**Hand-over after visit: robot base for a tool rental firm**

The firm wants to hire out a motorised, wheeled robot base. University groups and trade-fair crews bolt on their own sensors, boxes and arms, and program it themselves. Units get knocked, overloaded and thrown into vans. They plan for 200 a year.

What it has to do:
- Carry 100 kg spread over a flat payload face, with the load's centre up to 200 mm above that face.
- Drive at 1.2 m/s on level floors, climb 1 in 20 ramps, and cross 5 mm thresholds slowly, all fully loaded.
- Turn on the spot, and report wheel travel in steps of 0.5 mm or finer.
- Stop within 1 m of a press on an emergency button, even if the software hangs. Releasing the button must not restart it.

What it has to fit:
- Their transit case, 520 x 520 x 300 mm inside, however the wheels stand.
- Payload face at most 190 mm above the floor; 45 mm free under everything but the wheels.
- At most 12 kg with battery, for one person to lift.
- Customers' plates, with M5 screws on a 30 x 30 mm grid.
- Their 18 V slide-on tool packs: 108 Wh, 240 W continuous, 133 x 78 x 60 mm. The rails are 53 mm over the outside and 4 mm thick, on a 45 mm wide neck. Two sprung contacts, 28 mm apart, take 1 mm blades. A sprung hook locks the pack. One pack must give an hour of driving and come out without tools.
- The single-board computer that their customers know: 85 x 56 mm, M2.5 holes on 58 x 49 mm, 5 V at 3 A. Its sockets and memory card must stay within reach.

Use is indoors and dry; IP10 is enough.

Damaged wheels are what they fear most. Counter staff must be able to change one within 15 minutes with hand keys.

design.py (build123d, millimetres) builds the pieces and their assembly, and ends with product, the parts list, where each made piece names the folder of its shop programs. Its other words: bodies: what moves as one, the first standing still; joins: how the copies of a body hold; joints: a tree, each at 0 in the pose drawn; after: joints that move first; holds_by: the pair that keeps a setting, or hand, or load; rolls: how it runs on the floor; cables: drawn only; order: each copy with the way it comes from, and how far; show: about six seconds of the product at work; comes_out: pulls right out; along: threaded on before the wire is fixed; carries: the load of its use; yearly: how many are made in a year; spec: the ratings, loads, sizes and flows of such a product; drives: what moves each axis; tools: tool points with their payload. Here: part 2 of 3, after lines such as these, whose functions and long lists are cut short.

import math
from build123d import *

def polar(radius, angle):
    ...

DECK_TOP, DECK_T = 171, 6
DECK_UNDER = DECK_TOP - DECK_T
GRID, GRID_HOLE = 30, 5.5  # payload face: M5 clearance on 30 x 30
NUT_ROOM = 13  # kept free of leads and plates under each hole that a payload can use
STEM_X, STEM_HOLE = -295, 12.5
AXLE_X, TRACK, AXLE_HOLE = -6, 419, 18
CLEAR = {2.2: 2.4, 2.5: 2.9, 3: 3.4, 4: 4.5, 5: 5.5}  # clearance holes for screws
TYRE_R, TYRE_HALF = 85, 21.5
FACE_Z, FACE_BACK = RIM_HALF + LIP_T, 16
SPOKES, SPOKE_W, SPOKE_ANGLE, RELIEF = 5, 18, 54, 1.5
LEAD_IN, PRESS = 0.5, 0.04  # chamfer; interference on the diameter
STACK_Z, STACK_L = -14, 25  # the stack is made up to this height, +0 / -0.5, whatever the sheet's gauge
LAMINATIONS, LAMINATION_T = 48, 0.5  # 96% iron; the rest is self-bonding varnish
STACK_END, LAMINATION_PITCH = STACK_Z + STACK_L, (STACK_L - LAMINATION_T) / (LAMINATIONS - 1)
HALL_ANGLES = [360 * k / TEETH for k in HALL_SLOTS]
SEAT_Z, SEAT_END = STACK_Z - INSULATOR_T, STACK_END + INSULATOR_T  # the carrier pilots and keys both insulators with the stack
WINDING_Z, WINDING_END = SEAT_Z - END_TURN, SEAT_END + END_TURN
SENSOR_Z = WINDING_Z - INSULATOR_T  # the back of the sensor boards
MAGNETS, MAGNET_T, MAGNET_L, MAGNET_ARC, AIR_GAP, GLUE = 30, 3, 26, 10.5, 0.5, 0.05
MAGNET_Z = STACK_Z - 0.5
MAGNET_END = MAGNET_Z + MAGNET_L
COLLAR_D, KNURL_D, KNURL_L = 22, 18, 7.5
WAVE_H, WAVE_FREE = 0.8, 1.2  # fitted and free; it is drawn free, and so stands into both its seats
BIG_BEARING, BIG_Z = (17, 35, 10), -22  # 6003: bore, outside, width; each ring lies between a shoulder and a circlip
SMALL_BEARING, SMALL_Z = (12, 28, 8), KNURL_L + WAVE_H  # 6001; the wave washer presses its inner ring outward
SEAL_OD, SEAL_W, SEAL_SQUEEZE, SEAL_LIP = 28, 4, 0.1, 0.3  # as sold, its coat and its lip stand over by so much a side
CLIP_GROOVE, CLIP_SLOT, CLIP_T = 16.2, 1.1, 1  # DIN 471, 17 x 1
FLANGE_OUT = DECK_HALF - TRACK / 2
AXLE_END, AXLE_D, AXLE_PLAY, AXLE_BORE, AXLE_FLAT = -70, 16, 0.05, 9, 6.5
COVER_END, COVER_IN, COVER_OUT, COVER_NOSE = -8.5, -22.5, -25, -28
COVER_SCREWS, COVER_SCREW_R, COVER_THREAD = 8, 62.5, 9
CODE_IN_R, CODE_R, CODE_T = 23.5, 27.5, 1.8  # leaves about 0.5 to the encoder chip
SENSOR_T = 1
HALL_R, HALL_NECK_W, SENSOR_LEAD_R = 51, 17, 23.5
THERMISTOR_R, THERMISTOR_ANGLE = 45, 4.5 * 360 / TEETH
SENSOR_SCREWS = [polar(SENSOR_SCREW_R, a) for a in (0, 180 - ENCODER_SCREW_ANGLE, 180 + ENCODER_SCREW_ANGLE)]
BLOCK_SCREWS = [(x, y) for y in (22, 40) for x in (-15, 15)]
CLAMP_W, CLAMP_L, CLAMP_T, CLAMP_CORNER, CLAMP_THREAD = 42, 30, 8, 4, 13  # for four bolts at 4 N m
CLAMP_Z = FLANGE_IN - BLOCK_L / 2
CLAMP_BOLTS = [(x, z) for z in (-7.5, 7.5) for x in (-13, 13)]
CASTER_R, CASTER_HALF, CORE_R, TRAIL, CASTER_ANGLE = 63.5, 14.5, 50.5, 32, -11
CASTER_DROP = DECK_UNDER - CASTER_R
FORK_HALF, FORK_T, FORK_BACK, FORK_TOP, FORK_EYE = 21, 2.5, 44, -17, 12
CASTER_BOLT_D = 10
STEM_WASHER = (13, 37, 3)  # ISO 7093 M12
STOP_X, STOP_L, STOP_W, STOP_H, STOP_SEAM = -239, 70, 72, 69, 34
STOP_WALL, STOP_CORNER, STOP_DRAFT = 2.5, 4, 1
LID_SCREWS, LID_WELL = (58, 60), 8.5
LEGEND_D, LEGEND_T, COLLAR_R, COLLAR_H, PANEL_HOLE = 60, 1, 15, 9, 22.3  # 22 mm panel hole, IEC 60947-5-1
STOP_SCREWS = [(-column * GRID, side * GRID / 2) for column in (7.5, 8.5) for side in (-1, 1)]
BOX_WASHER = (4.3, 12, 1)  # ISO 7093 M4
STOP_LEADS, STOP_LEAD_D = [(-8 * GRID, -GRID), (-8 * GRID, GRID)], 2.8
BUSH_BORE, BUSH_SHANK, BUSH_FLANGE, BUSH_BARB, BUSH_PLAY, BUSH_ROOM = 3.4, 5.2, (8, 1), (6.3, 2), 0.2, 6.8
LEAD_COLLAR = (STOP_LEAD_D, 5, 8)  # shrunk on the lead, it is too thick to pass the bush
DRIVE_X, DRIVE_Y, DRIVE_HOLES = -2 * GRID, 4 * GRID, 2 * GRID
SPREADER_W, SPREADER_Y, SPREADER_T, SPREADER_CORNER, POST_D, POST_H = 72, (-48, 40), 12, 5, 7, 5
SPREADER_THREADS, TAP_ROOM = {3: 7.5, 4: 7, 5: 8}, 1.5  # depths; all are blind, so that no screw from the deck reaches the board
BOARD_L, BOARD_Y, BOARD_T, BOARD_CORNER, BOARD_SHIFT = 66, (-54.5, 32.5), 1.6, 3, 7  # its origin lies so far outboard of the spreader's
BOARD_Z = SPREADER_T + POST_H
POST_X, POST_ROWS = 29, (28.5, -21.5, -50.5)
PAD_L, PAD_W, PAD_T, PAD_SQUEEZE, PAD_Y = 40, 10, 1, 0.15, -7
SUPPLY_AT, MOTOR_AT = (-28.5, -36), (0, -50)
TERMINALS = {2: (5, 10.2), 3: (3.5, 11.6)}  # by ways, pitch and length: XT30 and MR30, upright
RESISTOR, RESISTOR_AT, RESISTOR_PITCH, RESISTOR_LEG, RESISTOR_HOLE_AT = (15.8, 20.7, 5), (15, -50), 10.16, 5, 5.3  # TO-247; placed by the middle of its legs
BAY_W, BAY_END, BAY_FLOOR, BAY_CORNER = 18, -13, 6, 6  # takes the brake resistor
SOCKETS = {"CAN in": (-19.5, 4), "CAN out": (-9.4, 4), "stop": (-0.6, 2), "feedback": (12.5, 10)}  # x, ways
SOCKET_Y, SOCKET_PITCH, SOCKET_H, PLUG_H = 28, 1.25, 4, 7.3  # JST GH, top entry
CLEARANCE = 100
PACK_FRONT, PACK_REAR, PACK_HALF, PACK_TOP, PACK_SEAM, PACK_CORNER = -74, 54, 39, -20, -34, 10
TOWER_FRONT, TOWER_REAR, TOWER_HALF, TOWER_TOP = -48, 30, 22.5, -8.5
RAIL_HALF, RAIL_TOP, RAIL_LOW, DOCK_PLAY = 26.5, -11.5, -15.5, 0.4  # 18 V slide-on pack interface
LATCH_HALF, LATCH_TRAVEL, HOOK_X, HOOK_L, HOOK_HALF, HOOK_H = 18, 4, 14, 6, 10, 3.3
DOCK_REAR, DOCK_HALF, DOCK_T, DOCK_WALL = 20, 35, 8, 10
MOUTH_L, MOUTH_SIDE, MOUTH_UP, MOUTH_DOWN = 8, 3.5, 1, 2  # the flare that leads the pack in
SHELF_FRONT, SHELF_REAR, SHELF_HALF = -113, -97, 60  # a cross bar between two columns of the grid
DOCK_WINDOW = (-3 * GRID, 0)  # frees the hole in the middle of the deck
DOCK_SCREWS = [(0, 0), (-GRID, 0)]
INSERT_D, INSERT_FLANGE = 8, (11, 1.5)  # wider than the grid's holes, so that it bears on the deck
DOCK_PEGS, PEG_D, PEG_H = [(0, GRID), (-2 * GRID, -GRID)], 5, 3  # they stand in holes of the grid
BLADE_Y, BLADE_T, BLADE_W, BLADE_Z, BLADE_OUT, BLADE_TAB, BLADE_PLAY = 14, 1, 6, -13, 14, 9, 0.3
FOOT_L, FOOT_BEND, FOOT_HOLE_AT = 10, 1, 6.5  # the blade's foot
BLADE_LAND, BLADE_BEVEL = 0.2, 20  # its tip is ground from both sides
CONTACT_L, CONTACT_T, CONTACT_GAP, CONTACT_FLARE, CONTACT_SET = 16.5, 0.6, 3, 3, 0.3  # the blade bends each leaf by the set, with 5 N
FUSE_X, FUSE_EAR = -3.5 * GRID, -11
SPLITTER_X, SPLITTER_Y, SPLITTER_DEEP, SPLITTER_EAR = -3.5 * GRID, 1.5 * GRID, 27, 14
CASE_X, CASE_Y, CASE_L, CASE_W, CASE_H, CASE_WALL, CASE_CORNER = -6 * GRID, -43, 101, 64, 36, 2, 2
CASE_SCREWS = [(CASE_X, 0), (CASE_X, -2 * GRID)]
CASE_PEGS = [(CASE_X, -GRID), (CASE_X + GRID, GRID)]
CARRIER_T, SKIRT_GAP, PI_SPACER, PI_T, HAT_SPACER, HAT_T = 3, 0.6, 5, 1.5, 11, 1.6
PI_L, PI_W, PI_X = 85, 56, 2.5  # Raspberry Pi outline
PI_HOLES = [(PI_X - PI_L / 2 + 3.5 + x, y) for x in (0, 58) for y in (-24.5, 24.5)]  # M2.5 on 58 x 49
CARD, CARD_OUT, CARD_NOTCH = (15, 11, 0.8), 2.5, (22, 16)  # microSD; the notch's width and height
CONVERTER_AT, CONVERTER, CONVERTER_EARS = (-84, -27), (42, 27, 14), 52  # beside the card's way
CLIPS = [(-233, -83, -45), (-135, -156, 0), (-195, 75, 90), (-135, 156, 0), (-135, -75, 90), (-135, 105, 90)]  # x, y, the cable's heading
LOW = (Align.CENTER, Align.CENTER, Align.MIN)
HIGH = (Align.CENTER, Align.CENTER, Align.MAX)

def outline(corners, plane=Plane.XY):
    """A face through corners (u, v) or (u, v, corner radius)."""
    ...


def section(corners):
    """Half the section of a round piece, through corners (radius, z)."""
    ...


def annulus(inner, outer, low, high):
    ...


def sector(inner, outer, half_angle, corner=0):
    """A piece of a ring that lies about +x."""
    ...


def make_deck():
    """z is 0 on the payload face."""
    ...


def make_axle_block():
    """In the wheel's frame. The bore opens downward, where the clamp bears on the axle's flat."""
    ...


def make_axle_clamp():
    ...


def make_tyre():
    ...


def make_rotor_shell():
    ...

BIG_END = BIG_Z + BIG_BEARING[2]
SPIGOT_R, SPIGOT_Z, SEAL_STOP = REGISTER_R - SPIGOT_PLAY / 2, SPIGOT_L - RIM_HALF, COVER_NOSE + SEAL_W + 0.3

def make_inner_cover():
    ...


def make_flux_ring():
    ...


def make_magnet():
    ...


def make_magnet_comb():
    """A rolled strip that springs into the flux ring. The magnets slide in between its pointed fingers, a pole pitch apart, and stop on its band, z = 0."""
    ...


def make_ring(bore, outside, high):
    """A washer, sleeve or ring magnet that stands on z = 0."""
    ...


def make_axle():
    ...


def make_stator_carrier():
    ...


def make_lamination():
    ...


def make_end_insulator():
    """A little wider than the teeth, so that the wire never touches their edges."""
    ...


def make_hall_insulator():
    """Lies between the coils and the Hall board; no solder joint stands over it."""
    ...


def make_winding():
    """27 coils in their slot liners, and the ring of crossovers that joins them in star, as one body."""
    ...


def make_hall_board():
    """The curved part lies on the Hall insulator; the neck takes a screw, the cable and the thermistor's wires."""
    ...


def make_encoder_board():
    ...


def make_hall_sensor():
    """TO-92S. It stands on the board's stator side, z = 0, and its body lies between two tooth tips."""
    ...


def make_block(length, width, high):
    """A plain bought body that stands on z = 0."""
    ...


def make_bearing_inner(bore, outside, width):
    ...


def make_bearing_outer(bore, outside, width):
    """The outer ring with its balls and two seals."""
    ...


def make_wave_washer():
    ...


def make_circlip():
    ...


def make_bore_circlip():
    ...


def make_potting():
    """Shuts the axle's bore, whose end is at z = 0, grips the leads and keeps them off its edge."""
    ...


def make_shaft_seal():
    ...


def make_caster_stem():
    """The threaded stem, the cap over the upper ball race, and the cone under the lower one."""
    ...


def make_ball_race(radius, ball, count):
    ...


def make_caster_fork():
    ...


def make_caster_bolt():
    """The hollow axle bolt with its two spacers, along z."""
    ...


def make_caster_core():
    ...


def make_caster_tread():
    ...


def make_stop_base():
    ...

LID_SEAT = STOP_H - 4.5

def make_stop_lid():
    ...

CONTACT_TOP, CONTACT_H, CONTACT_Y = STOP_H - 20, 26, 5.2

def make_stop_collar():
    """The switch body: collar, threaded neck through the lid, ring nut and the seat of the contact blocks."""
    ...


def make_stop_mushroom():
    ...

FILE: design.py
def make_contact_block():
    """Hangs from z = 0, with a screw terminal at each end."""
    with BuildPart() as block:
        Box(36, 10, CONTACT_H, align=HIGH)
        with Locations((0, 0, -CONTACT_H)), GridLocations(26, 0, 2, 1):
            Cylinder(3.2, 5, align=LOW, mode=Mode.SUBTRACT)
    return block.part


# Battery, bought, and its dock

LATCH_TOP, LATCH_LOW, BUTTON_TOP, BUTTON_OUT, BUTTON_R = TOWER_TOP - 3, PACK_TOP - 8, PACK_TOP - 2, 4.5, 50
LATCH_X, BRIDGE_X = HOOK_X - HOOK_L, PACK_REAR - 14
WALL_FRONT, CONTACT_X = TOWER_FRONT - DOCK_WALL, TOWER_FRONT + 1.5


def pack_body(low, high):
    return outline([(PACK_FRONT, -PACK_HALF, 8), (PACK_REAR, -PACK_HALF, PACK_CORNER), (PACK_REAR, PACK_HALF, PACK_CORNER), (PACK_FRONT, PACK_HALF, 8)], Plane.XY.offset(low)), high - low


def make_battery_case():
    with BuildPart() as case:
        extrude(*pack_body(CLEARANCE - DECK_UNDER, PACK_SEAM))
        fillet(case.faces().sort_by(Axis.Z)[0].edges(), 4)
    return case.part


def make_battery_top():
    """The upper housing, with the tower that slides into the dock, its rails and its two contact slots."""
    tower = [(-TOWER_HALF, PACK_TOP), (-TOWER_HALF, RAIL_LOW), (-RAIL_HALF, RAIL_LOW), (-RAIL_HALF, RAIL_TOP), (-TOWER_HALF, RAIL_TOP), (-TOWER_HALF, TOWER_TOP)]
    with BuildPart() as top:
        extrude(*pack_body(PACK_SEAM, PACK_TOP))
        fillet(top.faces().sort_by(Axis.Z)[-1].edges(), 1.5)
        extrude(outline([*tower, *[(-y, z) for y, z in tower[::-1]]], Plane.YZ.offset(TOWER_FRONT)), amount=TOWER_REAR - TOWER_FRONT)
        with Locations(*[(TOWER_FRONT, side * BLADE_Y, BLADE_Z) for side in (-1, 1)]):
            Box(2 * BLADE_OUT, CONTACT_GAP, BLADE_W + 1, mode=Mode.SUBTRACT)
        with Locations(*[(CONTACT_X + CONTACT_L / 2, side * BLADE_Y, PACK_SEAM) for side in (-1, 1)]):
            Box(CONTACT_L, 2 * CONTACT_GAP, BLADE_Z + BLADE_W / 2 + 0.5 - PACK_SEAM, align=LOW, mode=Mode.SUBTRACT)
        low, rear = LATCH_LOW - LATCH_TRAVEL, PACK_REAR + 1
        way = [(LATCH_X - 0.2, low), (rear, low), (rear, BUTTON_TOP), (BRIDGE_X, BUTTON_TOP), (BRIDGE_X, 0), (LATCH_X - 0.2, 0)]
        extrude(outline(way, Plane.XZ), amount=LATCH_HALF + 0.2, both=True, mode=Mode.SUBTRACT)
    return top.part


def make_battery_contact():
    """Two leaves, flared at x = 0 and drawn as they stand without the blade, on a post that rises from the cells' bus bar, z = 0."""
    pinch, back, low = BLADE_T / 2 - CONTACT_SET, CONTACT_L - CONTACT_T, BLADE_Z - BLADE_W / 2 - PACK_SEAM
    inner = [(0, CONTACT_GAP / 2), (CONTACT_FLARE, pinch), (CONTACT_FLARE + 1, pinch), (back, CONTACT_GAP / 2)]
    leaf = [*inner, *[(x, y + CONTACT_T) for x, y in inner[::-1]]]
    with BuildPart() as contact:
        extrude(outline(leaf, Plane.XY.offset(low)), amount=BLADE_W)
        mirror(about=Plane.XZ)
        with Locations((back + CONTACT_T / 2, 0)):
            Box(CONTACT_T, CONTACT_GAP + 2 * CONTACT_T, low + BLADE_W, align=LOW)
    return contact.part


def make_battery_latch():
    """The release button and its hook, which a spring inside the pack holds up."""
    with BuildPart() as latch:
        bar = [(LATCH_X, LATCH_LOW), (PACK_REAR, LATCH_LOW), (PACK_REAR, BUTTON_TOP), (BRIDGE_X - 0.2, BUTTON_TOP), (BRIDGE_X - 0.2, PACK_TOP), (TOWER_REAR, LATCH_TOP, 4), (LATCH_X, LATCH_TOP)]
        extrude(outline(bar, Plane.XZ), amount=LATCH_HALF, both=True)
        with BuildSketch(Plane.XY.offset(LATCH_LOW)):
            with Locations((PACK_REAR + BUTTON_OUT - BUTTON_R, 0)):
                Circle(BUTTON_R)
            with Locations((PACK_REAR, 0)):
                Rectangle(2 * BUTTON_OUT + 1, 2 * LATCH_HALF, mode=Mode.INTERSECT)
        extrude(amount=BUTTON_TOP - LATCH_LOW)
        with BuildSketch(Plane.XY.offset(BUTTON_TOP)):
            with Locations((PACK_REAR + BUTTON_OUT - BUTTON_R, 0)):
                add([sector(BUTTON_R - inset - 0.8, BUTTON_R - inset, 18) for inset in (1, 3, 5)])  # grip for the thumb
        extrude(amount=-0.5, mode=Mode.SUBTRACT)
        hook = [(LATCH_X, LATCH_TOP), (HOOK_X, LATCH_TOP), (HOOK_X, TOWER_TOP + HOOK_H), (HOOK_X - 1, TOWER_TOP + HOOK_H), (LATCH_X, TOWER_TOP)]
        extrude(outline(hook, Plane.XZ), amount=HOOK_HALF, both=True)
    return latch.part


FUSE_SCREW = (FUSE_X, BLADE_Y + FUSE_EAR)
BLADE_SHOULDER, BLADE_END, FOOT_X = 1.5, -DOCK_WALL - BLADE_TAB, -DOCK_WALL - 0.5
BLADE = [(BLADE_END, -BLADE_W / 2 - BLADE_SHOULDER, 1), (-DOCK_WALL, -BLADE_W / 2 - BLADE_SHOULDER), (-DOCK_WALL, -BLADE_W / 2),
         (BLADE_OUT, -BLADE_W / 2, 1), (BLADE_OUT, BLADE_W / 2, 1), (FOOT_X, BLADE_W / 2), (BLADE_END, BLADE_W / 2)]
FOOT_MIDDLE, FOOT_CORNER, FOOT_PILOT = (BLADE_END + FOOT_X) / 2, 1.5, (1.7, 6.5)  # the pilot is blind, so that the live screw stays off the deck
BLADE_EYE, BLADE_EYE_AT = 2.4, (FOOT_MIDDLE, -0.5)
BLADE_SCREWS = [(TOWER_FRONT + FOOT_MIDDLE, side * BLADE_Y + BLADE_T / 2 - FOOT_HOLE_AT) for side in (-1, 1)]


def dock_way(x, side=0, up=0, down=0):
    """The room for the pack's tower and rails, across the dock at x, and so much wider than it runs."""
    tower, rail, top = TOWER_HALF + DOCK_PLAY + side, RAIL_HALF + DOCK_PLAY + side, RAIL_TOP + DOCK_PLAY + up
    half = [(tower, PACK_TOP), (tower, RAIL_LOW - down), (rail, RAIL_LOW - down), (rail, top), (tower, top), (tower, -DOCK_T)]
    return outline([*half, *[(-y, z) for y, z in half[::-1]]], Plane.YZ.offset(x))


def make_battery_dock():
    """Two lips carry the pack's rails, a pocket catches its hook, and a cross bar in front takes the fuse and the splitters."""
    low, (flange_d, flange_t) = PACK_TOP + DOCK_PLAY, INSERT_FLANGE
    half = [(DOCK_REAR, DOCK_HALF, 2), (WALL_FRONT - 10, DOCK_HALF, 5), (SHELF_REAR + 16, GRID - NUT_ROOM / 2 - 1, 5), (SHELF_REAR, GRID - NUT_ROOM / 2 - 1, 5),
            (SHELF_REAR, SHELF_HALF), (SHELF_FRONT, SHELF_HALF, 4)]
    with BuildPart() as dock:
        extrude(outline([*half, *[(x, -y, *r) for x, y, *r in half[::-1]]]), amount=-DOCK_T)
        with BuildSketch(Plane.XY.offset(-DOCK_T)):
            with Locations(((WALL_FRONT + DOCK_REAR) / 2, 0)):
                RectangleRounded(DOCK_REAR - WALL_FRONT, 2 * DOCK_HALF, 2)
        extrude(amount=low + DOCK_T)
        extrude(dock_way(TOWER_FRONT), amount=DOCK_REAR - TOWER_FRONT, mode=Mode.SUBTRACT)
        loft([dock_way(DOCK_REAR - MOUTH_L), dock_way(DOCK_REAR, MOUTH_SIDE, MOUTH_UP, MOUTH_DOWN)], ruled=True, mode=Mode.SUBTRACT)
        with Locations((HOOK_X - HOOK_L / 2, 0, -DOCK_T)):
            Box(HOOK_L + 2 * DOCK_PLAY, 2 * HOOK_HALF + 2, HOOK_H + 0.5, align=LOW, mode=Mode.SUBTRACT)
        with Locations(*[(TOWER_FRONT - DOCK_WALL / 2, side * BLADE_Y, BLADE_Z) for side in (-1, 1)]):
            Box(DOCK_WALL, BLADE_T + 2 * BLADE_PLAY, BLADE_W + 2 * BLADE_PLAY, mode=Mode.SUBTRACT)
        with Locations(*[(x, y, -DOCK_T) for x, y in BLADE_SCREWS]):
            Cylinder(FOOT_PILOT[0] / 2, FOOT_PILOT[1], align=LOW, mode=Mode.SUBTRACT)
        with Locations(*DOCK_PEGS):
            Cylinder(PEG_D / 2, PEG_H, align=LOW)
        chamfer(dock.edges().group_by(Axis.Z)[-1], LEAD_IN)
        with Locations(*[((SPLITTER_X + SHELF_REAR) / 2, side * SPLITTER_Y) for side in (-1, 1)]):
            Box(SHELF_REAR - SPLITTER_X, SPLITTER[1], SPLITTER_DEEP, align=HIGH)  # hold the splitters with their wires downward, away from the grid
        with Locations(*[(SPLITTER_X, side * SPLITTER_Y, SPLITTER_EAR - SPLITTER_DEEP) for side in (-1, 1)]):
            Cylinder(2.3 / 2, 2 * (SHELF_REAR - SPLITTER_X), rotation=(0, 90, 0), mode=Mode.SUBTRACT)
        with Locations(*[(x, y, -DOCK_T) for x, y in DOCK_SCREWS]):
            Cylinder(INSERT_D / 2, DOCK_T, align=LOW, mode=Mode.SUBTRACT)
            Cylinder(flange_d / 2 + 0.3, flange_t, align=LOW, mode=Mode.SUBTRACT)
        with Locations(FUSE_SCREW):
            Cylinder(2.3 / 2, DOCK_T, align=HIGH, mode=Mode.SUBTRACT)
        with Locations(DOCK_WINDOW):
            Cylinder(NUT_ROOM / 2, DOCK_T, align=HIGH, mode=Mode.SUBTRACT)
        with Locations(*[(-GRID / 2 - 3, side * 16) for side in (-1, 1)]):
            Box(50, 16, DOCK_T - 3, align=HIGH, mode=Mode.SUBTRACT)  # cored from the deck's side
    return dock.part


INSERT_R = (INSERT_D + PRESS) / 2  # knurled, and drawn plain
INSERT_OUTSIDE = [(INSERT_R - 0.3, 0), (INSERT_R, -0.3), (INSERT_R, INSERT_FLANGE[1] - DOCK_T), (INSERT_FLANGE[0] / 2, INSERT_FLANGE[1] - DOCK_T), (INSERT_FLANGE[0] / 2, -DOCK_T)]


def make_dock_insert():
    """Pressed in from below. Its screw draws its end, z = 0, against the deck, and the dock hangs on its flange."""
    with BuildPart() as insert:
        revolve(section([(4 / 2, 0), *INSERT_OUTSIDE, (4 / 2, -DOCK_T)]), Axis.Z)
    return insert.part


def make_contact_blade():
    """x is 0 on the dock's inner wall. The foot is screwed to the dock, and the wire is soldered into the eye."""
    rise, drop = BLADE_T + FOOT_BEND, (BLADE_T - BLADE_LAND) / 2
    run = drop / math.tan(math.radians(BLADE_BEVEL))
    with BuildPart() as blade:
        with BuildSketch():
            add(outline(BLADE))
            with Locations(BLADE_EYE_AT):
                Circle(BLADE_EYE / 2, mode=Mode.SUBTRACT)
        extrude(amount=BLADE_T)
        with BuildSketch(Plane.YZ.offset(BLADE_END)):
            with Locations(Location((BLADE_W / 2, rise), -45)):
                add(sector(FOOT_BEND, rise, 45))
        extrude(amount=FOOT_X - BLADE_END)
        with BuildSketch(Plane.XZ.offset(-BLADE_W / 2 - rise)):
            add(outline([(BLADE_END, rise), (FOOT_X, rise), (FOOT_X, FOOT_L, FOOT_CORNER), (BLADE_END, FOOT_L, FOOT_CORNER)]))
            with Locations((FOOT_MIDDLE, FOOT_HOLE_AT)):
                Circle(CLEAR[2.2] / 2, mode=Mode.SUBTRACT)
        extrude(amount=BLADE_T)
        for face, way in ((0, 1), (BLADE_T, -1)):
            extrude(outline([(BLADE_OUT - run, face), (BLADE_OUT, face), (BLADE_OUT, face + way * drop)], Plane.XZ), amount=BLADE_W, both=True, mode=Mode.SUBTRACT)
    return blade.part


# Fuse and splitters

EAR_T, FUSE_HOLDER, SPLITTER, SPLITTER_PITCH = 2, (26, 12, 12), (18, 30, 9), 6
FUSE_PITCH, FUSE_BLADE = 9.3, (5.2, 0.65, 6.5)  # blade fuse, ISO 8820-3 type C
FUSE_CLIP, FUSE_CLIP_Z, BUSBAR, WIRE_DEEP = (12, 3, 7), 3, (1, 28, 6), 4
FUSE_CLIP_X = (FUSE_HOLDER[0] - FUSE_CLIP[0]) / 2
BUSBAR_AT = (WIRE_DEEP + (BUSBAR[0] - SPLITTER[0]) / 2, 0, (SPLITTER[2] - BUSBAR[2]) / 2)


def make_fuse_holder():
    with BuildPart() as holder:
        Box(*FUSE_HOLDER, align=LOW)
        with BuildSketch():
            with Locations((0, FUSE_EAR / 2)):
                SlotCenterToCenter(-FUSE_EAR, 8, rotation=90)
            with Locations((0, FUSE_EAR)):
                Circle(CLEAR[3] / 2, mode=Mode.SUBTRACT)
        extrude(amount=EAR_T)
        with Locations((0, 0, FUSE_HOLDER[2])), GridLocations(FUSE_PITCH, 0, 2, 1):
            Box(FUSE_BLADE[0] + 0.4, FUSE_BLADE[1] + 0.4, FUSE_BLADE[2], align=HIGH, mode=Mode.SUBTRACT)
        with Locations((0, 0, FUSE_CLIP_Z)), GridLocations(2 * FUSE_CLIP_X, 0, 2, 1):
            Box(*FUSE_CLIP, align=LOW, mode=Mode.SUBTRACT)
    return holder.part


def make_fuse_clip():
    """In the holder's frame: a sleeve for one blade, with the wire's crimp at +x."""
    with BuildPart() as clip:
        with Locations((FUSE_CLIP_X, 0, FUSE_CLIP_Z)):
            Box(*FUSE_CLIP, align=LOW)
        with Locations((FUSE_PITCH / 2, 0, FUSE_HOLDER[2])):
            Box(FUSE_BLADE[0], FUSE_BLADE[1] - PRESS, FUSE_BLADE[2] + 0.5, align=HIGH, mode=Mode.SUBTRACT)
    return clip.part


def make_fuse():
    with BuildPart() as fuse:
        Box(19.1, 5.1, 12, align=LOW)
        with GridLocations(FUSE_PITCH, 0, 2, 1):
            Box(*FUSE_BLADE, align=HIGH)
    return fuse.part


def make_splitter():
    """Five lever clamps on one busbar; the wires enter from -x."""
    length, _, high = SPLITTER
    with BuildPart() as splitter:
        Box(*SPLITTER, align=LOW)
        with BuildSketch():
            with Locations((SPLITTER_EAR / 2, 0)):
                SlotCenterToCenter(SPLITTER_EAR, 8)
            with Locations((SPLITTER_EAR, 0)):
                Circle(CLEAR[3] / 2, mode=Mode.SUBTRACT)
        extrude(amount=EAR_T)
        with Locations((-2, 0, high)), GridLocations(0, SPLITTER_PITCH, 1, 5):
            Box(12, 4.4, 1.2, align=LOW)
        with Locations((-length / 2, 0, high / 2)), GridLocations(0, SPLITTER_PITCH, 1, 5):
            Cylinder(2, 2 * WIRE_DEEP, rotation=(0, 90, 0), mode=Mode.SUBTRACT)
        with Locations(BUSBAR_AT):
            Box(*BUSBAR, align=LOW, mode=Mode.SUBTRACT)
    return splitter.part


# Controllers

POSTS = [(side * POST_X, y) for y in POST_ROWS for side in (-1, 1)]
SPREADER_POSTS = [(x, y + BOARD_SHIFT) for x, y in POSTS]
SPREADER_SCREWS = [(sx * DRIVE_HOLES / 2, sy * DRIVE_HOLES / 2) for sx in (-1, 1) for sy in (-1, 1)]
PAYLOAD_THREADS = [(0, 0), (-GRID, 0), (GRID, 0), (0, -GRID), (0, GRID)]  # M5, under the other holes of the grid that the spreader covers
PEDESTAL_Y, PEDESTAL_Z = PAD_Y + BOARD_SHIFT, BOARD_Z - PAD_T + PAD_SQUEEZE
RESISTOR_HOLE_Y = RESISTOR_LEG + RESISTOR[1] - RESISTOR_HOLE_AT
RESISTOR_SCREW = (RESISTOR_AT[0], RESISTOR_AT[1] + BOARD_SHIFT + RESISTOR_HOLE_Y)


def plate_outline(wide, ends, corner):
    return outline([(x, y, corner) for x, y in ((-wide / 2, ends[0]), (wide / 2, ends[0]), (wide / 2, ends[1]), (-wide / 2, ends[1]))])


def make_heat_spreader():
    """Six posts carry the board. A pedestal takes the heat of its transistors into the deck, and the bay's floor that of the brake resistor."""
    with BuildPart() as spreader:
        extrude(plate_outline(SPREADER_W, SPREADER_Y, SPREADER_CORNER), amount=SPREADER_T)
        with Locations(*[(x, y, SPREADER_T) for x, y in SPREADER_POSTS]):
            Cylinder(POST_D / 2, POST_H, align=LOW)
        with BuildSketch(Plane.XY.offset(SPREADER_T)):
            with Locations((0, PEDESTAL_Y)):
                RectangleRounded(PAD_L, PAD_W, 2)
        extrude(amount=PEDESTAL_Z - SPREADER_T)
        extrude(Pos(RESISTOR_AT[0], 0, BAY_FLOOR) * plate_outline(BAY_W, (SPREADER_Y[0] - BAY_W, BAY_END), BAY_CORNER), amount=SPREADER_T - BAY_FLOOR, mode=Mode.SUBTRACT)
        with Locations(RESISTOR_SCREW):
            Cylinder(3 / 2, BAY_FLOOR, align=LOW, mode=Mode.SUBTRACT)
        for d, core, spots, z, align in ((3, 2.5, SPREADER_POSTS, BOARD_Z, HIGH), (4, 3.3, SPREADER_SCREWS, 0, LOW), (5, 4.2, PAYLOAD_THREADS, 0, LOW)):
            with Locations(*[(x, y, z) for x, y in spots]):
                Cylinder(d / 2, SPREADER_THREADS[d], align=align, mode=Mode.SUBTRACT)
                Cylinder(core / 2, SPREADER_THREADS[d] + TAP_ROOM, align=align, mode=Mode.SUBTRACT)
    return spreader.part


def make_thermal_pad():
    with BuildPart() as pad:
        with BuildSketch():
            RectangleRounded(PAD_L, PAD_W, 2)
        extrude(amount=PAD_T)
    return pad.part


TERMINAL_W, TERMINAL_H, TERMINAL_WALL, TERMINAL_DEEP, TERMINAL_PIN, TERMINAL_HOLE, RESISTOR_HOLE = 5.2, 9, 0.6, 6, 2, 1.8, 1.5
POWER_PLUG_H = TERMINAL_H + 8


def terminal_pins(ways):
    """Along x; the first lies at the keyed end, and is the minus of a supply."""
    return [(k - (ways - 1) / 2) * TERMINALS[ways][0] for k in range(ways)]


SUPPLY_PINS = [(SUPPLY_AT[0], SUPPLY_AT[1] + along) for along in terminal_pins(2)]
PHASE_PINS = [(MOTOR_AT[0] + along, MOTOR_AT[1]) for along in terminal_pins(3)]
RESISTOR_PINS = [(RESISTOR_AT[0] + side * RESISTOR_PITCH / 2, RESISTOR_AT[1]) for side in (-1, 1)]


def make_controller_board():
    with BuildPart() as board:
        extrude(plate_outline(BOARD_L, BOARD_Y, BOARD_CORNER), amount=BOARD_T)
        for spots, d in ((POSTS, 3.2), (SUPPLY_PINS + PHASE_PINS, TERMINAL_HOLE), (RESISTOR_PINS, RESISTOR_HOLE)):
            with Locations(*spots):
                Hole(d / 2)
    return board.part


def keyed_outline(ways, inset, z):
    """The section of a power connector: two cut corners let it mate one way only."""
    x, y, cut = TERMINALS[ways][1] / 2 - inset, TERMINAL_W / 2 - inset, 1.3 - 0.6 * inset
    return outline([(x, -y), (x, y), (cut - x, y), (-x, y - cut), (-x, cut - y), (cut - x, -y)], Plane.XY.offset(z))


def make_terminal(ways):
    """The half that is soldered to the board, with its pins in a keyed shroud."""
    with BuildPart() as terminal:
        extrude(keyed_outline(ways, 0, 0), amount=TERMINAL_H)
        extrude(keyed_outline(ways, TERMINAL_WALL, TERMINAL_H), amount=-TERMINAL_DEEP, mode=Mode.SUBTRACT)
        with Locations(*[(x, 0) for x in terminal_pins(ways)]):
            Cylinder(TERMINAL_PIN / 2, TERMINAL_H - 1, align=LOW)
            Cylinder(TERMINAL_HOLE / 2 - 0.05, BOARD_T + 1.4, align=HIGH)
    return terminal.part


def make_power_plug(ways):
    """In the terminal's frame. Its sprung sleeves grip the pins."""
    with BuildPart() as plug:
        extrude(keyed_outline(ways, 0, TERMINAL_H), amount=POWER_PLUG_H - TERMINAL_H)
        extrude(keyed_outline(ways, TERMINAL_WALL + 0.1, TERMINAL_H), amount=0.3 - TERMINAL_DEEP)
        with Locations(*[(x, 0) for x in terminal_pins(ways)]):
            Cylinder((TERMINAL_PIN - PRESS) / 2, TERMINAL_H, align=LOW, mode=Mode.SUBTRACT)
    return plug.part


def make_brake_resistor():
    """Lies on z = 0, with its legs bent up through the board at y = 0; they are drawn round"""
    _, long, thick = RESISTOR
    r = RESISTOR_HOLE / 2 - 0.05
    with BuildPart() as resistor:
        with Locations((0, RESISTOR_LEG + long / 2)):
            Box(*RESISTOR, align=LOW)
        with Locations((0, RESISTOR_HOLE_Y)):
            Hole(3.6 / 2)
        with GridLocations(RESISTOR_PITCH, 0, 2, 1):
            with Locations((0, RESISTOR_LEG / 2 - 0.5, thick / 2)):
                Box(2 * r + 0.2, RESISTOR_LEG + 1, 0.6, align=HIGH)
            with Locations((0, 0, thick / 2)):
                Cylinder(r, BOARD_Z + BOARD_T + 1 - BAY_FLOOR - thick / 2, align=LOW)
    return resistor.part


SOCKET_W, PLUG_W, BARB_W, BARB_H, BARB_OUT, BARB_TOP = 4.3, 2.6, 2, 1.2, 0.35, 3


def plug_body(ways):
    """The plug's section, with the rib that keys it."""
    with BuildSketch(Plane.XY.offset(1)) as body:
        Rectangle((ways + 1) * SOCKET_PITCH + 1, PLUG_W)
        with Locations((0, PLUG_W / 2)):
            Rectangle(1.6, 0.9)
    return body.sketch


def make_socket(ways):
    room = plug_body(ways)
    with BuildPart() as socket:
        Box((ways - 1) * SOCKET_PITCH + 4.5, SOCKET_W, SOCKET_H, align=LOW)
        extrude(room, amount=SOCKET_H, mode=Mode.SUBTRACT)
        with Locations((0, -PLUG_W / 2, BARB_TOP)):
            Box(BARB_W + 0.2, 2, BARB_H + 0.2, align=HIGH, mode=Mode.SUBTRACT)
    return socket.part


def make_plug(ways):
    body = plug_body(ways)
    with BuildPart() as plug:
        extrude(body, amount=PLUG_H - 1)
        extrude(outline([(-PLUG_W / 2, BARB_TOP - BARB_H), (-PLUG_W / 2, BARB_TOP), (-PLUG_W / 2 - BARB_OUT, BARB_TOP)], Plane.YZ), amount=BARB_W / 2, both=True)
    return plug.part



PI_Z = CARRIER_T + PI_SPACER
HAT_Z = PI_Z + PI_T + HAT_SPACER
PILLAR_Z, PILLAR_FLOOR = HAT_Z + HAT_T, 2
PI_END = PI_X - PI_L / 2
USB_X, USB_Z = PI_END + 11.2, PI_Z + PI_T + 1.6
CAN_X, CAN_Y, CAN_Z = PI_END + 30, 14, PILLAR_Z + SOCKET_W / 2
PORTS = [(-19, 13.5, 15.5), (-1, 13.5, 15.5), (17.75, 16, 13.5)]  # y, width, height: two USB stacks and the network socket
CARRIER_FIXINGS = [(CASE_Y - y, 0) for _, y in CASE_SCREWS]
CARRIER_NUT_Z = CARRIER_T - 1  # sunk into the carrier, so that a screw short enough for the memory card still passes through the nut
CONVERTER_SCREWS = [(CONVERTER_AT[0] + side * CONVERTER_EARS / 2, CONVERTER_AT[1]) for side in (-1, 1)]
CARD_X, CARD_Z = PI_END - CARD_OUT + CARD[0] / 2, -0.7  # its middle, from the computer's underside


def make_computer_carrier():
    """Lies against the deck, where two pegs keep its screws in the middle of their holes, with four bosses for the computer and two for the converter."""
    boss = 12
    end, root = CONVERTER_SCREWS[0][0] - boss / 2 - 1, PI_END + 5
    with BuildPart() as carrier:
        with BuildSketch():
            RectangleRounded(CASE_L, CASE_W, CASE_CORNER)
            with Locations(((end + root) / 2, CONVERTER_AT[1])):
                RectangleRounded(root - end, CONVERTER[1] + 1, CASE_CORNER)
            with Locations(*CARRIER_FIXINGS):
                Circle(CLEAR[4] / 2, mode=Mode.SUBTRACT)
        extrude(amount=CARRIER_T)
        with Locations(*[(CASE_Y - y, CASE_X - x) for x, y in CASE_PEGS]):
            Cylinder(PEG_D / 2, PEG_H, align=HIGH)
        chamfer(carrier.edges().group_by(Axis.Z)[0], LEAD_IN)
        with Locations(*[(x, y, CARRIER_T) for x, y in PI_HOLES]):
            Cylinder(3.3, PI_SPACER, align=LOW)
        with Locations(*[(x, y, CARRIER_T) for x, y in CONVERTER_SCREWS]):
            Box(boss + 1, boss, PI_SPACER, align=LOW)
        with Locations(*PI_HOLES):
            Cylinder(3.5 / 2, PI_Z, align=LOW, mode=Mode.SUBTRACT)
        with Locations(*CONVERTER_SCREWS):
            Cylinder(2.3 / 2, PI_Z, align=LOW, mode=Mode.SUBTRACT)
        with BuildSketch(Plane.XY.offset(CARRIER_T)):
            with Locations(*CARRIER_FIXINGS):
                RegularPolygon(NUTS[4][0] / 2 + 0.1, 6, major_radius=False)
        extrude(amount=CARRIER_NUT_Z - CARRIER_T, mode=Mode.SUBTRACT)
    return carrier.part


def make_computer_cover():
    """Its four pillars stand on the CAN board; the skirt stops just short of the carrier."""
    skirt, floor = CARRIER_T + SKIRT_GAP, CASE_H - CASE_WALL
    with BuildPart() as cover:
        with BuildSketch(Plane.XY.offset(skirt)):
            RectangleRounded(CASE_L, CASE_W, CASE_CORNER)
        extrude(amount=CASE_H - skirt)
        with BuildSketch(Plane.XY.offset(skirt)):
            RectangleRounded(CASE_L - 2 * CASE_WALL, CASE_W - 2 * CASE_WALL, 0.5)
        extrude(amount=floor - skirt, mode=Mode.SUBTRACT)
        with Locations(*[(x, y, PILLAR_Z) for x, y in PI_HOLES]):
            Cylinder(4.3, floor - PILLAR_Z, align=LOW)
        with Locations(*[(x, y, CASE_H) for x, y in PI_HOLES]):
            CounterBoreHole(CLEAR[2.5] / 2, 2.9, CASE_H - PILLAR_Z - PILLAR_FLOOR)
        with BuildSketch(Plane.XY.offset(floor)):
            with GridLocations(7, 0, 9, 1):
                SlotOverall(32, 3, rotation=90)
        extrude(amount=CASE_WALL, mode=Mode.SUBTRACT)
        for y, wide, high in PORTS:
            with Locations((CASE_L / 2, y, PI_Z + PI_T - 0.5)):
                Box(3 * CASE_WALL, wide + 1, high + 1, align=LOW, mode=Mode.SUBTRACT)
        for x, y, wide, top in ((PI_END + 32.5, -CASE_W / 2, 56, PI_Z + PI_T + 8.5), (CAN_X, CASE_W / 2, 6, CAN_Z + 3)):
            with Locations((x, y, top)):
                Box(wide, 3 * CASE_WALL, top, align=HIGH, mode=Mode.SUBTRACT)  # open notches for the supply, display and sound plugs, and for the CAN cable
        with Locations((-CASE_L / 2, 0)):
            Box(3 * CASE_WALL, *CARD_NOTCH, align=LOW, mode=Mode.SUBTRACT)  # lets a finger draw the memory card
    return cover.part


HEADER_X, HEADER_Y = PI_END + 32.5, PI_HOLES[1][1]


def make_computer():
    with BuildPart() as computer:
        with BuildSketch():
            with Locations((PI_X, 0)):
                RectangleRounded(PI_L, PI_W, 3)
            with Locations(*PI_HOLES):
                Circle(2.7 / 2, mode=Mode.SUBTRACT)
        extrude(amount=PI_T)
        for y, wide, high in PORTS:
            with Locations((PI_X + PI_L / 2 - 6.5, y, PI_T)):
                Box(18, wide, high, align=LOW)
                with Locations((9, 0, 2)):
                    Box(20, wide - 2, high - 4, align=LOW, mode=Mode.SUBTRACT)
        for x, y, size in ((HEADER_X, HEADER_Y, (50.8, 5, 2.5)), (PI_END + 29, 4.5, (15, 15, 2.4)), (PI_END + 45, 4.5, (10, 15, 1)), (USB_X, 2.7 - PI_W / 2, (9, 7.4, 3.2))):
            with Locations((x, y, PI_T)):
                Box(*size, align=LOW)  # header, processor, memory, USB-C socket
        with Locations((USB_X, -1 - PI_W / 2, USB_Z - PI_Z)):
            Box(8.3, 13, 2.4 - PRESS, mode=Mode.SUBTRACT)
        with Locations((CARD_X + 2.5, 0, CARD_Z)):
            Box(CARD[0] - 3, CARD[1] + 1, -2 * CARD_Z)  # card holder
        with Locations((CARD_X, 0, CARD_Z)):
            Box(CARD[0], CARD[1] + 0.1, CARD[2] - PRESS, mode=Mode.SUBTRACT)
    return computer.part


def make_can_board():
    with BuildPart() as board:
        with BuildSketch():
            with Locations((HEADER_X, 0)):
                RectangleRounded(65, PI_W, 3)
            with Locations(*PI_HOLES):
                Circle(2.7 / 2, mode=Mode.SUBTRACT)
        extrude(amount=HAT_T)
        with Locations((HEADER_X, HEADER_Y)):
            Box(50.8, 5, HAT_SPACER - 2.5, align=HIGH)
        for x, y, size in ((HEADER_X, -5, (11.5, 7.5, 2.4)), (HEADER_X - 15, -5, (5, 4, 1.6))):
            with Locations((x, y, HAT_T)):
                Box(*size, align=LOW)  # CAN controller, transceiver
    return board.part


def make_supply_plug():
    """Angled USB-C; its tongue points to +y."""
    with BuildPart() as plug:
        Box(8.3, 6.5, 2.4, align=(Align.CENTER, Align.MIN, Align.CENTER))
        Box(11, 12, 6, align=(Align.CENTER, Align.MAX, Align.CENTER))
    return plug.part


def make_converter():
    with BuildPart() as converter:
        Box(*CONVERTER, align=LOW)
        fillet(converter.edges().filter_by(Axis.Z), 2)
        with BuildSketch():
            SlotCenterToCenter(CONVERTER_EARS, 9)
            with GridLocations(CONVERTER_EARS, 0, 2, 1):
                Circle(CLEAR[3] / 2, mode=Mode.SUBTRACT)
        extrude(amount=EAR_T)
        with Locations(*[(x, 0, CONVERTER[2]) for x in terminal_pins(2)]):
            Hole(TERMINAL_HOLE / 2, 4)  # for its inlet
    return converter.part


CLIP_AXIS = 4


def make_cable_clip():
    """Sticks on at z = 0; the cables run along x, and snap in through the slit."""
    with BuildPart() as clip:
        Box(16, 16, 1.5, align=LOW)
        with BuildSketch(Plane.YZ):
            with Locations((0, CLIP_AXIS)):
                RectangleRounded(13, 7, 3)
                RectangleRounded(10, 4, 1.5, mode=Mode.SUBTRACT)
                Rectangle(2, 9, align=(Align.CENTER, Align.MIN), mode=Mode.SUBTRACT)
        extrude(amount=4, both=True)
    return clip.part


def make_cable_bush():
    """Pushed into a hole of the grid from below, until its flange meets z = 0 and its four legs snap out."""
    (wide, thick), (barb, nose) = BUSH_FLANGE, BUSH_BARB
    bore, shank, grip = BUSH_BORE / 2, BUSH_SHANK / 2, DECK_T + BUSH_PLAY
    with BuildPart() as bush:
        revolve(section([(bore, -thick), (wide / 2, -thick), (wide / 2, 0), (shank, 0), (shank, grip), (barb / 2, grip), (shank - 0.2, grip + nose), (bore, grip + nose)]), Axis.Z)
        with Locations((0, 0, 1)), PolarLocations(0, 2, 0, 180):
            Box(wide, 1, grip + nose, align=LOW, mode=Mode.SUBTRACT)
    return bush.part


# Fasteners. A screw bears on z = 0 and its shank points to -z.

HEADS = {"cap": {5: (8.5, 5)}, "button": {2.5: (4.7, 1.4), 4: (7.6, 2.2), 5: (9.5, 2.75)}, "pan": {2.2: (4.2, 1.8), 2.5: (5, 2.1), 2.9: (5.5, 2.4), 3: (5.6, 2.4), 4: (8, 3.1)},
         "flat": {4: (8, 2.48)}}  # a flat head's height runs down to where its cone meets the shank
KEYS = {"cap": {5: 4}, "button": {2.5: 1.5, 4: 2.5, 5: 3}, "flat": {4: 2.5}}
NUTS = {4: (7, 3.2), CASTER_BOLT_D: (15, 6), 12: (18, 10.8)}


def make_screw(kind, d, length):
    """A flat head is sunk: its top lies at z = 0, and the length counts from there."""
    wide, high = HEADS[kind][d]
    r, top = wide / 2, 0 if kind == "flat" else high
    head = {"cap": [(r, top - 0.5), (r - 0.5, top)], "button": [(r, 0.15 * high), (0.75 * r, 0.7 * high, 0.4 * r), (0.4 * r, top)],
            "pan": [(r, 0.72 * high, 0.3 * r), (0.45 * r, top, 0.5 * r)],
            "flat": [(r, top)]}[kind]
    under = [(d / 2, -high), (r, r - d / 2 - high)] if kind == "flat" else [(d / 2, 0), (r, 0)]
    with BuildPart() as screw:
        revolve(section([(0, -length), (0.38 * d, -length), (d / 2, 0.12 * d - length), *under, *head, (0, top)]), Axis.Z)
        with BuildSketch(Plane.XY.offset(top)):
            if kind not in KEYS:
                Rectangle(0.55 * wide, 0.12 * wide)
                Rectangle(0.12 * wide, 0.55 * wide)
            else:
                RegularPolygon(KEYS[kind][d] / 2, 6, major_radius=False)
        extrude(amount=-0.6 * high, mode=Mode.SUBTRACT)
    return screw.part


def make_nut(d, collar=0):
    """With collar: the height of the ring that holds a nylon insert."""
    flats, high = NUTS[d]
    edge = 0.06 * flats
    with BuildPart() as nut:
        with BuildSketch():
            RegularPolygon(flats / 2, 6, major_radius=False)
        extrude(amount=high)
        revolve(section([(d / 2, 0), (0.48 * flats, 0), (0.59 * flats, edge), (0.59 * flats, high - edge), (0.48 * flats, high), (d / 2, high)]), Axis.Z, mode=Mode.INTERSECT)
        if collar:
            revolve(section([(d / 2, high), (0.47 * flats, high), (0.47 * flats, high + collar, 0.5), (d / 2, high + collar)]), Axis.Z)
    return nut.part


def make_insert(d, length):
    with BuildPart() as insert:
        revolve(annulus(d / 2, (d + 1) / 2, -length, 0), Axis.Z)
    return insert.part


def make_standoff():
    with BuildPart() as standoff:
        with BuildSketch():
            RegularPolygon(2.5, 6, major_radius=False)
        extrude(amount=HAT_SPACER)
        Cylinder(2.5 / 2, 6, align=HIGH)
        with Locations((0, 0, HAT_SPACER)):
            Cylinder(2.5 / 2, 6, align=HIGH, mode=Mode.SUBTRACT)
    return standoff.part


# Where the groups stand. Of each pair the first is the left one, at -y.

SIDES = (-1, 1)
FLIP = Rot(180, 0, 0)
HUBS = [Location(Plane((AXLE_X, side * TRACK / 2, TYRE_R), x_dir=(-side, 0, 0), z_dir=(0, side, 0))) for side in SIDES]
ROTORS = [hub * Rot(0, 0, SPOKE_ANGLE) for hub in HUBS]
DRIVES = [Location(Plane((DRIVE_X, side * DRIVE_Y, DECK_UNDER), x_dir=(-side, 0, 0), z_dir=(0, 0, -1))) for side in SIDES]
BOARDS = [drive * Pos(0, BOARD_SHIFT, BOARD_Z + BOARD_T) for drive in DRIVES]
CASTER = Pos(STEM_X, 0, DECK_UNDER) * Rot(0, 0, CASTER_ANGLE)
CASTER_AXLE = CASTER * Pos(TRAIL, 0, -CASTER_DROP) * Rot(90, 0, 0)
STOP = Pos(STOP_X, 0, DECK_TOP)
PACK = Pos(0, 0, DECK_UNDER)
CASE = Location(Plane((CASE_X, CASE_Y, DECK_UNDER), x_dir=(0, -1, 0), z_dir=(0, 0, -1)))
SHELF_Z = DECK_UNDER - DOCK_T
FUSE_AT = Pos(FUSE_X, BLADE_Y, SHELF_Z) * Rot(0, 180, 0)
SPLITTERS = [Pos(SPLITTER_X, side * SPLITTER_Y, DECK_UNDER - SPLITTER_DEEP) * Rot(0, -90, 0) for side in SIDES]
CONVERTER_PLACE = CASE * Pos(*CONVERTER_AT, PI_Z)
INLETS = [*[board * Pos(*SUPPLY_AT) * Rot(0, 0, 90) for board in BOARDS], CONVERTER_PLACE * Pos(0, 0, CONVERTER[2])]
OUTLETS = [board * Pos(*MOTOR_AT) for board in BOARDS]
CAN_PORT = CASE * Pos(CAN_X, CAN_Y, CAN_Z) * Rot(-90, 0, 0)
# The right controller hangs on three screws only.
DECK_SCREWS = [(DRIVE_X + x, side * DRIVE_Y + y) for side in SIDES for x, y in SPREADER_SCREWS if not (side > 0 and x < 0 and y < 0)] + DOCK_SCREWS + CASE_SCREWS


def each(frames, *places):
    return [frame * place for frame in frames for place in places]


if __name__ == "__main__":
    axle_block, axle_clamp, axle, carrier = make_axle_block(), make_axle_clamp(), make_axle(), make_stator_carrier()
    lamination, insulator, hall_insulator, winding = make_lamination(), make_end_insulator(), make_hall_insulator(), make_winding()
    hall_board, hall_sensor, encoder_board, thermistor = make_hall_board(), make_hall_sensor(), make_encoder_board(), make_block(5, 2.5, 1)
    tyre, shell, cover, flux_ring, magnet = make_tyre(), make_rotor_shell(), make_inner_cover(), make_flux_ring(), make_magnet()
    big_inner, big_outer = make_bearing_inner(*BIG_BEARING), make_bearing_outer(*BIG_BEARING)
    small_inner, small_outer = make_bearing_inner(*SMALL_BEARING), make_bearing_outer(*SMALL_BEARING)
    wave_washer, circlip, seal, code_ring = make_wave_washer(), make_circlip(), make_shaft_seal(), make_ring(2 * CODE_IN_R, 2 * CODE_R, CODE_T)
    bore_circlip, potting, comb = make_bore_circlip(), make_potting(), make_magnet_comb()
    spreader, pad, controller = make_heat_spreader(), make_thermal_pad(), make_controller_board()
    resistor, resistor_screw = make_brake_resistor(), make_screw("pan", 3, 10)
    terminals, power_plugs = ({ways: make(ways) for ways in TERMINALS} for make in (make_terminal, make_power_plug))
    sockets, plugs = ({ways: make(ways) for ways in (2, 4, 10)} for make in (make_socket, make_plug))
    socket_at = {name: Pos(x, SOCKET_Y) for name, (x, _) in SOCKETS.items()}
    blade, splitter, contact, cable_clip, standoff = make_contact_blade(), make_splitter(), make_contact_block(), make_cable_clip(), make_standoff()
    battery_contact, fuse_clip, busbar, cable_bush, lead_collar = make_battery_contact(), make_fuse_clip(), make_block(*BUSBAR), make_cable_bush(), make_ring(*LEAD_COLLAR)
    block_screw, clamp_bolt, cover_screw, sensor_screw = make_screw("button", 5, 16), make_screw("cap", 5, 20), make_screw("button", 4, 10), make_screw("button", 2.5, 6)
    deck_screw, board_screw, tapping_screw, blade_screw = make_screw("flat", 4, 12), make_screw("pan", 3, 8), make_screw("pan", 2.9, 9.5), make_screw("pan", 2.2, 6.5)
    case_screw, box_screw, lid_screw = make_screw("pan", 2.5, 8), make_screw("pan", 4, 20), make_screw("pan", 4, 40)
    carrier_nut, nut_4, washer_4 = make_nut(4), make_nut(4, 1.8), make_ring(*BOX_WASHER)
    dock_insert, carrier_insert = make_dock_insert(), make_insert(2.5, 4)
    assembly = Compound(children=[
        Pos(0, 0, DECK_TOP) * make_deck(),  # Deck-1
        *[at * axle_block for at in HUBS],  # Axle block
        *[at * block_screw for at in each(HUBS, *[Pos(x, y, FLANGE_OUT) for x, y in BLOCK_SCREWS])],  # Block screw
        *[at * axle_clamp for at in each(HUBS, Pos(0, -AXLE_FLAT, CLAMP_Z) * Rot(90, 0, 0))],  # Axle clamp
        *[at * clamp_bolt for at in each(HUBS, *[Pos(x, -AXLE_FLAT - CLAMP_T, CLAMP_Z + z) * Rot(90, 0, 0) for x, z in CLAMP_BOLTS])],  # Clamp bolt
        *[at * axle for at in HUBS],  # Axle
        *[at * carrier for at in HUBS],  # Stator carrier
        *[at * lamination for at in each(HUBS, *[Pos(0, 0, STACK_Z + k * LAMINATION_PITCH) for k in range(LAMINATIONS)])],  # Lamination
        *[at * insulator for at in each(HUBS, Pos(0, 0, SEAT_Z), Pos(0, 0, STACK_END))],  # End insulator
        *[at * winding for at in HUBS],  # Winding
        *[at * thermistor for at in each(HUBS, Rot(0, 0, THERMISTOR_ANGLE) * Pos(THERMISTOR_R, 0, WINDING_Z) * FLIP)],  # Thermistor
        *[at * hall_insulator for at in each(HUBS, Pos(0, 0, SENSOR_Z))],  # Hall insulator
        *[at * hall_board for at in each(HUBS, Pos(0, 0, SENSOR_Z) * FLIP)],  # Hall board
        *[at * hall_sensor for at in each(HUBS, *[Rot(0, 0, a) * Pos(HALL_R, 0, SENSOR_Z) for a in HALL_ANGLES])],  # Hall sensor
        *[at * encoder_board for at in each(HUBS, Pos(0, 0, SENSOR_Z) * Rot(0, 180, 0))],  # Encoder board
        *[at * sensor_screw for at in each(HUBS, *[Pos(x, y, SENSOR_Z - SENSOR_T) * FLIP for x, y in SENSOR_SCREWS])],  # Sensor screw
        *[at * big_inner for at in each(HUBS, Pos(0, 0, BIG_Z))],  # Inboard bearing inner ring
        *[at * big_outer for at in each(HUBS, Pos(0, 0, BIG_Z))],  # Inboard bearing outer ring
        *[at * small_inner for at in each(HUBS, Pos(0, 0, SMALL_Z))],  # Outboard bearing inner ring
        *[at * small_outer for at in each(HUBS, Pos(0, 0, SMALL_Z))],  # Outboard bearing outer ring
        *[at * wave_washer for at in each(HUBS, Pos(0, 0, KNURL_L - (WAVE_FREE - WAVE_H) / 2))],  # Wave washer
        *[at * circlip for at in each(HUBS, Pos(0, 0, BIG_Z - CLIP_T))],  # Circlip
        *[at * bore_circlip for at in each(ROTORS, Pos(0, 0, BIG_END))],  # Bore circlip
        *[at * potting for at in each(HUBS, Pos(0, 0, AXLE_END))],  # Lead potting
        *[at * seal for at in each(HUBS, Pos(0, 0, SEAL_STOP - SEAL_W))],  # Shaft seal
        *[at * shell for at in ROTORS],  # Rotor shell
        *[at * flux_ring for at in each(ROTORS, Pos(0, 0, MAGNET_Z))],  # Flux ring
        *[at * comb for at in each(ROTORS, Pos(0, 0, MAGNET_END))],  # Magnet comb
        *[at * magnet for at in each(ROTORS, *[Rot(0, 0, k * 360 / MAGNETS) * Pos(0, 0, MAGNET_Z) for k in range(0, MAGNETS, 2)])],  # Magnet
        *[at * magnet for at in each(ROTORS, *[Rot(0, 0, k * 360 / MAGNETS) * Pos(0, 0, MAGNET_Z) for k in range(1, MAGNETS, 2)])],  # South magnet
        *[at * cover for at in ROTORS],  # Inner cover
        *[at * code_ring for at in each(ROTORS, Pos(0, 0, COVER_IN))],  # Encoder ring
        *[at * cover_screw for at in each(ROTORS, *[Pos(*polar(COVER_SCREW_R, k * 360 / COVER_SCREWS), -FACE_Z) * FLIP for k in range(COVER_SCREWS)])],  # Cover screw
        *[at * tyre for at in ROTORS],  # Tyre
        CASTER * make_caster_stem(),  # Caster stem-1
        CASTER * Pos(0, 0, FORK_TOP + 2.5) * make_ball_race(23, 5, 24),  # Caster upper race-1
        CASTER * Pos(0, 0, FORK_TOP - FORK_T - 2) * make_ball_race(15, 4, 20),  # Caster lower race-1
        CASTER * make_caster_fork(),  # Caster fork-1
        CASTER_AXLE * make_caster_bolt(),  # Caster bolt-1
        CASTER_AXLE * Pos(0, 0, FORK_HALF) * make_nut(CASTER_BOLT_D),  # Caster bolt nut-1
        CASTER_AXLE * Pos(0, 0, -4.9) * make_ring(CASTER_BOLT_D + 0.1, 30, 9.8),  # Caster bearing-1
        CASTER_AXLE * make_caster_core(),  # Caster core-1
        CASTER_AXLE * make_caster_tread(),  # Caster tread-1
        Pos(STEM_X, 0, DECK_TOP) * make_ring(*STEM_WASHER),  # Stem washer-1
        Pos(STEM_X, 0, DECK_TOP + STEM_WASHER[2]) * Rot(0, 0, -10) * make_nut(12),  # Stem nut-1
        STOP * make_stop_base(),  # Stop box base-1
        STOP * make_stop_lid(),  # Stop box lid-1
        STOP * Pos(0, 0, STOP_H) * make_ring(PANEL_HOLE, LEGEND_D, LEGEND_T),  # Legend disc-1
        STOP * make_stop_collar(),  # Stop collar-1
        STOP * make_stop_mushroom(),  # Stop mushroom-1
        *[STOP * Pos(0, side * CONTACT_Y, CONTACT_TOP) * contact for side in SIDES],  # Contact block
        *[STOP * Pos(sx * LID_SCREWS[0] / 2, sy * LID_SCREWS[1] / 2, LID_SEAT) * lid_screw for sx in SIDES for sy in SIDES],  # Lid screw
        *[Pos(x, y, DECK_TOP + STOP_WALL + BOX_WASHER[2]) * box_screw for x, y in STOP_SCREWS],  # Box screw
        *[Pos(x, y, z) * washer_4 for z in (DECK_TOP + STOP_WALL, DECK_UNDER - BOX_WASHER[2]) for x, y in STOP_SCREWS],  # Box washer
        *[Pos(x, y, DECK_UNDER - BOX_WASHER[2]) * FLIP * nut_4 for x, y in STOP_SCREWS],  # Box nut
        *[at * spreader for at in DRIVES],  # Heat spreader
        *[at * pad for at in each(DRIVES, Pos(0, PEDESTAL_Y, PEDESTAL_Z))],  # Thermal pad
        *[at * resistor for at in each(DRIVES, Pos(RESISTOR_AT[0], RESISTOR_AT[1] + BOARD_SHIFT, BAY_FLOOR))],  # Brake resistor
        *[at * resistor_screw for at in each(DRIVES, Pos(*RESISTOR_SCREW, BAY_FLOOR + RESISTOR[2]))],  # Resistor screw
        *[at * controller for at in each(DRIVES, Pos(0, BOARD_SHIFT, BOARD_Z))],  # Controller board
        *[at * board_screw for at in each(BOARDS, *[Pos(x, y) for x, y in POSTS])],  # Board screw
        *[at * terminals[2] for at in INLETS],  # Supply terminal
        *[at * power_plugs[2] for at in INLETS],  # Power plug
        *[at * terminals[3] for at in OUTLETS],  # Motor terminal
        *[at * power_plugs[3] for at in OUTLETS],  # Motor plug
        *[at * sockets[4] for at in [*each(BOARDS, socket_at["CAN in"], socket_at["CAN out"]), CAN_PORT]],  # CAN socket
        *[at * plugs[4] for at in [*each(BOARDS, socket_at["CAN in"], socket_at["CAN out"])[:-1], CAN_PORT]],  # CAN plug
        BOARDS[1] * socket_at["CAN out"] * plugs[4],  # CAN terminator-1
        *[at * sockets[2] for at in each(BOARDS, socket_at["stop"])],  # Enable socket
        *[at * plugs[2] for at in each(BOARDS, socket_at["stop"])],  # Enable plug
        *[at * sockets[10] for at in each(BOARDS, socket_at["feedback"])],  # Feedback socket
        *[at * plugs[10] for at in each(BOARDS, socket_at["feedback"])],  # Feedback plug
        *[Pos(x, y, DECK_TOP) * deck_screw for x, y in DECK_SCREWS],  # Deck screw
        PACK * make_battery_dock(),  # Battery dock-1
        *[PACK * Pos(x, y) * dock_insert for x, y in DOCK_SCREWS],  # Dock insert
        *[PACK * Pos(TOWER_FRONT, side * BLADE_Y + BLADE_T / 2, BLADE_Z) * Rot(90, 0, 0) * blade for side in SIDES],  # Contact blade
        *[PACK * Pos(x, y, -DOCK_T - BLADE_T) * FLIP * blade_screw for x, y in BLADE_SCREWS],  # Blade screw
        PACK * make_battery_case(),  # Battery case-1
        PACK * make_battery_top(),  # Battery top-1
        *[PACK * Pos(CONTACT_X, side * BLADE_Y, PACK_SEAM) * battery_contact for side in SIDES],  # Battery contact
        PACK * make_battery_latch(),  # Battery latch-1
        FUSE_AT * make_fuse_holder(),  # Fuse holder-1
        *[FUSE_AT * Rot(0, 0, a) * fuse_clip for a in (0, 180)],  # Fuse clip
        Pos(FUSE_X, BLADE_Y, SHELF_Z - FUSE_HOLDER[2]) * FLIP * make_fuse(),  # Fuse-1
        *[at * splitter for at in SPLITTERS],  # Splitter
        *[at * busbar for at in each(SPLITTERS, Pos(*BUSBAR_AT))],  # Splitter busbar
        *[at * tapping_screw for at in [FUSE_AT * Pos(0, FUSE_EAR, EAR_T), *each(SPLITTERS, Pos(SPLITTER_EAR, 0, EAR_T))]],  # Tapping screw
        CASE * make_computer_carrier(),  # Computer carrier-1
        *[CASE * Pos(x, y, PI_Z) * carrier_insert for x, y in PI_HOLES],  # Carrier insert
        *[CASE * Pos(x, y, CARRIER_NUT_Z) * carrier_nut for x, y in CARRIER_FIXINGS],  # Carrier nut
        CASE * Pos(0, 0, PI_Z) * make_computer(),  # Computer-1
        CASE * Pos(CARD_X, 0, PI_Z + CARD_Z - CARD[2] / 2) * make_block(*CARD),  # Memory card-1
        *[CASE * Pos(x, y, PI_Z + PI_T) * standoff for x, y in PI_HOLES],  # Standoff
        CASE * Pos(0, 0, HAT_Z) * make_can_board(),  # CAN board-1
        CASE * Pos(USB_X, -1 - PI_W / 2, USB_Z) * make_supply_plug(),  # Supply plug-1
        CASE * make_computer_cover(),  # Computer cover-1
        *[CASE * Pos(x, y, PILLAR_Z + PILLAR_FLOOR) * case_screw for x, y in PI_HOLES],  # Case screw
        CONVERTER_PLACE * make_converter(),  # Converter-1
        *[CASE * Pos(x, y, PI_Z + EAR_T) * tapping_screw for x, y in CONVERTER_SCREWS],  # Tapping screw
        *[Pos(x, y, DECK_UNDER) * Rot(0, 0, heading) * FLIP * cable_clip for x, y, heading in CLIPS],  # Cable clip
        *[Pos(x, y, DECK_UNDER) * cable_bush for x, y in STOP_LEADS],  # Cable bush
        *[Pos(x, y, DECK_TOP + BUSH_PLAY + BUSH_BARB[1]) * lead_collar for x, y in STOP_LEADS],  # Lead collar
    ])


# Wiring

def world(frame, *corners):
    return [(frame * Pos(*c)).position for c in corners]


def under(*corners):
    """Corners given as x, y and the depth under the deck."""
    return [Vector(x, y, DECK_UNDER - depth) for x, y, depth in corners]


def lead(d, colour, corners):
    """A cable along straight runs, with a bend of three diameters' radius at each corner."""
    ways = [(b - a).normalized() for a, b in zip(corners, corners[1:])]
    spots = [(corners[0], ways[0])]
    for k, corner in enumerate(corners[1:-1]):
        back = 3 * d * math.tan(math.radians(ways[k].get_angle(ways[k + 1])) / 2)
        if (corner - ways[k] * back - spots[-1][0]).dot(ways[k]) > 0.3:
            spots.append((corner - ways[k] * back, ways[k]))
        spots.append((corner + ways[k + 1] * back, ways[k + 1]))
    spots.append((corners[-1], ways[-1]))
    return {"d": d, "finish": f"{colour} plastic", "through": [["frame", [round(v, 1) for v in at], [round(v, 3) for v in way]] for at, way in spots]}


def to_power_plug(place, x, depth):
    """From so deep under the deck, up into the plug."""
    top = world(place, (x, 0, POWER_PLUG_H))[0]
    return under((top.X, top.Y, depth)) + [top]
